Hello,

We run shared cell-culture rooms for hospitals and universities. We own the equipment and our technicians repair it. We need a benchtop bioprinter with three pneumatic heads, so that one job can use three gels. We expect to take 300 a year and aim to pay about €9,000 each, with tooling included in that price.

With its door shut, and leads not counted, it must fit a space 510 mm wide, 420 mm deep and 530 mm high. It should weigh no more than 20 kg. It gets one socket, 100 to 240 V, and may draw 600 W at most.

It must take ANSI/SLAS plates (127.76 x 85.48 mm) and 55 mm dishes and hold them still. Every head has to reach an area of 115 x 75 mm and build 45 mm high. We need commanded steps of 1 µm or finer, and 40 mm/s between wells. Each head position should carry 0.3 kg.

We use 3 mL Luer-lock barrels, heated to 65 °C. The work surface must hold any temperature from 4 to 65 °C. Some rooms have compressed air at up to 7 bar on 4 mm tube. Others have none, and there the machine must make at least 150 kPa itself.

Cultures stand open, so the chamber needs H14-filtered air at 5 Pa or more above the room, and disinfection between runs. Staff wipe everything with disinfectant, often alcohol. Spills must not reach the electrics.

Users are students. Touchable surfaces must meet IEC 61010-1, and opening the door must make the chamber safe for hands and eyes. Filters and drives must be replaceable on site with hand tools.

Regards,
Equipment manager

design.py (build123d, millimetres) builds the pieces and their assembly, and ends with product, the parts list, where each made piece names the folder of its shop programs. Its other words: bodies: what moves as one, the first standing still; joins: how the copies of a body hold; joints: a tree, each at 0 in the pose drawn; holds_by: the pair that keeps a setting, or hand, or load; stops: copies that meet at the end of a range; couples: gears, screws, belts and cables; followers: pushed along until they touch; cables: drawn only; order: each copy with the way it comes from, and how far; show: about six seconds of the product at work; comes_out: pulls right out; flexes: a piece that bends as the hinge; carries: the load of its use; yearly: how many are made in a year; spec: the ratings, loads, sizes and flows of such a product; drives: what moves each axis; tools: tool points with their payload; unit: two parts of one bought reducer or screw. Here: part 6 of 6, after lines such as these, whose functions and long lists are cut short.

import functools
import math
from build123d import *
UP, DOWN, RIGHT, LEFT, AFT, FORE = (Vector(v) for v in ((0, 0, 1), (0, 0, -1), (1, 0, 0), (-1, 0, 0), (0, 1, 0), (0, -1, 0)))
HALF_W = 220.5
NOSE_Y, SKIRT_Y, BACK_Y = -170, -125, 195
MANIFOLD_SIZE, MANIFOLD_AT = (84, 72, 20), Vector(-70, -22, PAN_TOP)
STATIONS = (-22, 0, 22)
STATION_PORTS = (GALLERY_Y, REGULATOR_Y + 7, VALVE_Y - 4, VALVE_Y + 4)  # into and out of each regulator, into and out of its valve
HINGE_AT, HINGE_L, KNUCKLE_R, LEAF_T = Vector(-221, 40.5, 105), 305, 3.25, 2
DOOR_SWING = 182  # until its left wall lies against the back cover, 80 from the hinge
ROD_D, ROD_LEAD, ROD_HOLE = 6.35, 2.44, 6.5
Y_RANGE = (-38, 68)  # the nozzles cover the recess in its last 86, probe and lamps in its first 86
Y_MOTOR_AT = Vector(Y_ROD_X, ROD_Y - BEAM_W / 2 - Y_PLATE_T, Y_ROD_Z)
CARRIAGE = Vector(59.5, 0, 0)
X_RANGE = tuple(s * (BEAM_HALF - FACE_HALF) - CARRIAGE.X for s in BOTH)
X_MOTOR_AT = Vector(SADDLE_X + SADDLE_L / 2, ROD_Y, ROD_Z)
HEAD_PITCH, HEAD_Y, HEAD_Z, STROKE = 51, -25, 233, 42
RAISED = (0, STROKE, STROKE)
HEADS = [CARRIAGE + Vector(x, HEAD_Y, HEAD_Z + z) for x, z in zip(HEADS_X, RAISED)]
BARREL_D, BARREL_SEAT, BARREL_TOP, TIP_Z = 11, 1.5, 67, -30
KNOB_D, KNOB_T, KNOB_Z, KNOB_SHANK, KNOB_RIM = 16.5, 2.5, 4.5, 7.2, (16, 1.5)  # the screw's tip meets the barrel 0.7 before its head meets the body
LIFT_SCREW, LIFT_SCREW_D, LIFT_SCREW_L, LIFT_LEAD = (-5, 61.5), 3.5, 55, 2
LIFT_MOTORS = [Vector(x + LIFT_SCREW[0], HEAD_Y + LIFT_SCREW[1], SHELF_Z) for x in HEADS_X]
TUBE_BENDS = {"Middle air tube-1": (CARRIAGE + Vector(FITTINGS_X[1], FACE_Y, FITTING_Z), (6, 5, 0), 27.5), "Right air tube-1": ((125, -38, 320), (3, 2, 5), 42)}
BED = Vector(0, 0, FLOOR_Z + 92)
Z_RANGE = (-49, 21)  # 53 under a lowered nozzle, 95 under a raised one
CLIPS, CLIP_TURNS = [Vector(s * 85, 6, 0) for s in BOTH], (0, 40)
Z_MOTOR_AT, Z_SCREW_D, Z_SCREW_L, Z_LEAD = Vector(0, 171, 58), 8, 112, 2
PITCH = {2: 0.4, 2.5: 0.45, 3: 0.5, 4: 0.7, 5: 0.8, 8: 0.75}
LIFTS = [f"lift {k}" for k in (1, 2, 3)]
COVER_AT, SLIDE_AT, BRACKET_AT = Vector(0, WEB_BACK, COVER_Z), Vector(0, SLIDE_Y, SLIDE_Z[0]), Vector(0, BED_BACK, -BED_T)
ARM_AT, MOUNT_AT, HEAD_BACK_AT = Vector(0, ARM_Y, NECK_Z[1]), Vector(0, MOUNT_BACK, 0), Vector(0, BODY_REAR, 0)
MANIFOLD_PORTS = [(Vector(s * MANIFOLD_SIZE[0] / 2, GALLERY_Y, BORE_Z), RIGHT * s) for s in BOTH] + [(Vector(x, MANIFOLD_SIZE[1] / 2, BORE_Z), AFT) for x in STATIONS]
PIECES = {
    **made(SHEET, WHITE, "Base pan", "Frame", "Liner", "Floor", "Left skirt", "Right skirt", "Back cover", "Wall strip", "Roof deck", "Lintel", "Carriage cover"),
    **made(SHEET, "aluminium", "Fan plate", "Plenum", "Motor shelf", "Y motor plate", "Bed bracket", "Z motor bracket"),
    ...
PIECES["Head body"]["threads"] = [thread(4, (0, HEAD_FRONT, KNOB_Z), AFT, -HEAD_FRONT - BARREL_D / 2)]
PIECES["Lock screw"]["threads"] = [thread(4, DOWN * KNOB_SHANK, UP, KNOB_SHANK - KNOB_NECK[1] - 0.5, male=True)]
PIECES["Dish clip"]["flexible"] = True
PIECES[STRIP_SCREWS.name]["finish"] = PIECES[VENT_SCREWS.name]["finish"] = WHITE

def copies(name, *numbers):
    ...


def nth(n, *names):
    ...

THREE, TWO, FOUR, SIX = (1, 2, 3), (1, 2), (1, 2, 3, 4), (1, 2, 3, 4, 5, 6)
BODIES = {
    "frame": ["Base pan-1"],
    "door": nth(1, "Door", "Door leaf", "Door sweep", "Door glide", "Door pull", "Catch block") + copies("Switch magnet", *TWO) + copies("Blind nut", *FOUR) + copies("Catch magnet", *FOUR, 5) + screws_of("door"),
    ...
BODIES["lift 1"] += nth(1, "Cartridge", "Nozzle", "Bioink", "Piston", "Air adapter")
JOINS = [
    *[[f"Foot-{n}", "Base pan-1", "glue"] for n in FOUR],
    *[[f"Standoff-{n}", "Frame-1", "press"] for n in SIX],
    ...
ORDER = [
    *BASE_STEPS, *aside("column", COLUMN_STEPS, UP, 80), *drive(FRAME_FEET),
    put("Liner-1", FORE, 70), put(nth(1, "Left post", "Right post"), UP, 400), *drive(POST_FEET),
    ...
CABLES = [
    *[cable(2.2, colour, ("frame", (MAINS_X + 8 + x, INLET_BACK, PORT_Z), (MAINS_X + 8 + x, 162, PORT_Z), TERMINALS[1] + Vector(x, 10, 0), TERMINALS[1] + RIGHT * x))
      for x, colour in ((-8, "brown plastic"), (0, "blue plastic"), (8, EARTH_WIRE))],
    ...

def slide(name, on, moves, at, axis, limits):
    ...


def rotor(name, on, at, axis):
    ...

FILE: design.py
def stops(joint, limits, *pairs):
    return [{"joint": joint, "at": at, "between": pair} for at, pair in zip(limits, pairs)]


NOZZLE_CLEAR = {"after": {"lift 1": STROKE}}  # the nozzle leaves the dish before an axis runs from end to end
FITTING_MOUTHS = [mouth + way * 9 for mouth, way in MANIFOLD_PORTS]
AIR_WAYS = [way for x, outlet in zip(STATIONS, FITTING_MOUTHS[2:])  # from the pump's fitting to each regulator, on to its valve, and on to the outlet
            for ports in [[Vector(x, y, MANIFOLD_SIZE[2] - 1) for y in STATION_PORTS]] for way in ((FITTING_MOUTHS[0], ports[0]), ports[1:3], (ports[3], outlet))]
LIFT_RANGES = [(-z, STROKE - z) for z in RAISED]

product = {
    "name": "Three-head bioprinter",
    "yearly": 300,
    "pieces": PIECES,
    "bodies": BODIES,
    "joins": JOINS,
    "joints": [
        slide("y", "frame", "bridge", Y_MOTOR_AT, AFT, Y_RANGE) | NOZZLE_CLEAR,
        slide("x", "bridge", "carriage", CARRIAGE + X_MOTOR_AT, RIGHT, X_RANGE) | NOZZLE_CLEAR,
        *[slide(name, "carriage", name, head + ARM_AT, UP, limits) for name, head, limits in zip(LIFTS, HEADS, LIFT_RANGES)],
        slide("z", "frame", "bed", BED + SLIDE_AT, UP, Z_RANGE) | NOZZLE_CLEAR,
        rotor("y rotor", "bridge", Y_MOTOR_AT, AFT),
        rotor("x rotor", "carriage", CARRIAGE + X_MOTOR_AT, RIGHT),
        rotor("z rotor", "frame", Z_MOTOR_AT, UP),
        *[rotor(f"lift rotor {n}", "carriage", CARRIAGE + at, UP) for n, at in zip(THREE, LIFT_MOTORS)],
        *[{**rotor(f"loose adapter {n}", "carriage", at, Vector(axis).normalized()), "range": (0, bend), "flexes": tube} for n, (tube, (at, axis, bend)) in zip((2, 3), TUBE_BENDS.items())],
        {"name": "door", "type": "hinge", "on": "frame", "moves": "door", "at": tuple(HINGE_AT), "axis": tuple(DOWN), "range": (0, DOOR_SWING), "holds_by": "hand"},  # it swings freely; shut, the catch's magnets hold it
        *[{"name": f"knob {n}", "type": "screw", "on": f"lift {n}", "moves": f"knob {n}", "at": tuple(head + UP * KNOB_Z), "axis": tuple(FORE), "pitch": PITCH[4],
           "range": (0, round(360 * (KNOB_SHANK - 0.5) / PITCH[4])), "comes_out": True} for n, head in zip(THREE, HEADS)],
        *[{**rotor(f"clip {n}", "bed", BED + at, UP), "holds_by": nth(n, "Clip spring", "Dish clip")} for n, at in zip(TWO, CLIPS)],
    ],
    "stops": [
        *stops("y", Y_RANGE, ["Y motor-1", "Y hanger-1"], ["Beam-1", "Y hanger-2"]),
        *stops("x", X_RANGE, ["Carriage cover-1", "X hanger-1"], ["Carriage cover-1", "X hanger-2"]),
        *stops("z", Z_RANGE, *[["Bed bracket-1", "Frame-1"]] * 2),
        *[stop for n in THREE for stop in stops(f"lift {n}", LIFT_RANGES[n - 1], *[[f"Lift arm-{n}", "Carriage face-1"]] * 2)],
        *stops("door", (0, DOOR_SWING), ["Catch block-1", "Right post-1"], ["Door-1", "Back cover-1"]),
    ],
    "couples": [
        {"follows": "y rotor", "drive": "y", "ratio": 360 / ROD_LEAD, "between": ["Y rotor-1", "Y screw-1"], "unit": True},
        {"follows": "x rotor", "drive": "x", "ratio": 360 / ROD_LEAD, "between": ["X rotor-1", "X screw-1"], "unit": True},
        {"follows": "z rotor", "drive": "z", "ratio": -360 / Z_LEAD, "between": ["Z screw-1", "Z nut-1"], "unit": True},
        *[{"follows": f"lift rotor {n}", "drive": f"lift {n}", "ratio": -360 / LIFT_LEAD, "between": nth(n, "Lift screw", "Lift nut"), "unit": True} for n in THREE],
    ],
    "followers": [{"joint": f"loose adapter {n}", "between": [f"Air adapter-{n}", "Door-1"], "toward": -1} for n in (2, 3)],
    "drives": [
        {"joint": "y", "by": ["Y motor-1", "Y rotor-1"], "rated": 150, "peak": 220, "speed": 40},
        {"joint": "x", "by": ["X motor-1", "X rotor-1"], "rated": 150, "peak": 220, "speed": 40},
        {"joint": "z", "by": ["Z motor-1", "Z screw-1"], "rated": 150, "peak": 250, "speed": 10},
        *[{"joint": f"lift {n}", "by": nth(n, "Lift motor", "Lift screw"), "rated": 18, "peak": 25, "speed": 20} for n in THREE],
    ],
    "tools": [{"on": f"Head mount-{n}", "at": tuple(head + UP * TIP_Z), "payload_kg": 0.3} for n, head in zip(THREE, HEADS)],
    "carries": [{"on": ["Thermal plate-1"], "newtons": 5}],
    "cables": CABLES,
    "order": ORDER,
    "show": [
        {"light": True, "seconds": 0.2},
        {"move": {"x": -14}, "seconds": 0.4}, {"move": {"y": 14}, "seconds": 0.4}, {"move": {"x": 0}, "seconds": 0.4}, {"move": {"y": 0}, "seconds": 0.4},
        {"move": {"lift 1": STROKE, "z": -20}, "seconds": 2.1},
        {"move": {"x": -84, "y": 55, "lift 2": -STROKE, "lift 3": -STROKE / 2}, "seconds": 2.1},
        {"move": {"x": 0, "y": 0, "z": 0, "lift 1": 0, "lift 2": 0, "lift 3": 0}, "seconds": 2.1},
    ],
    "spec": {"size": [2 * HALF_W, BACK_Y - NOSE_Y, 477], "grams": 17000, "volts": 230, "watts": 600, "hot": {name: 65 for name in copies("Head heater", *THREE) + copies("Peltier element", *TWO)},
             "flows": [{"of": "air", "bar": 7, "bore": 1.5, "in": tuple(MANIFOLD_AT + start), "out": tuple(MANIFOLD_AT + end)} for start, end in AIR_WAYS]},
}
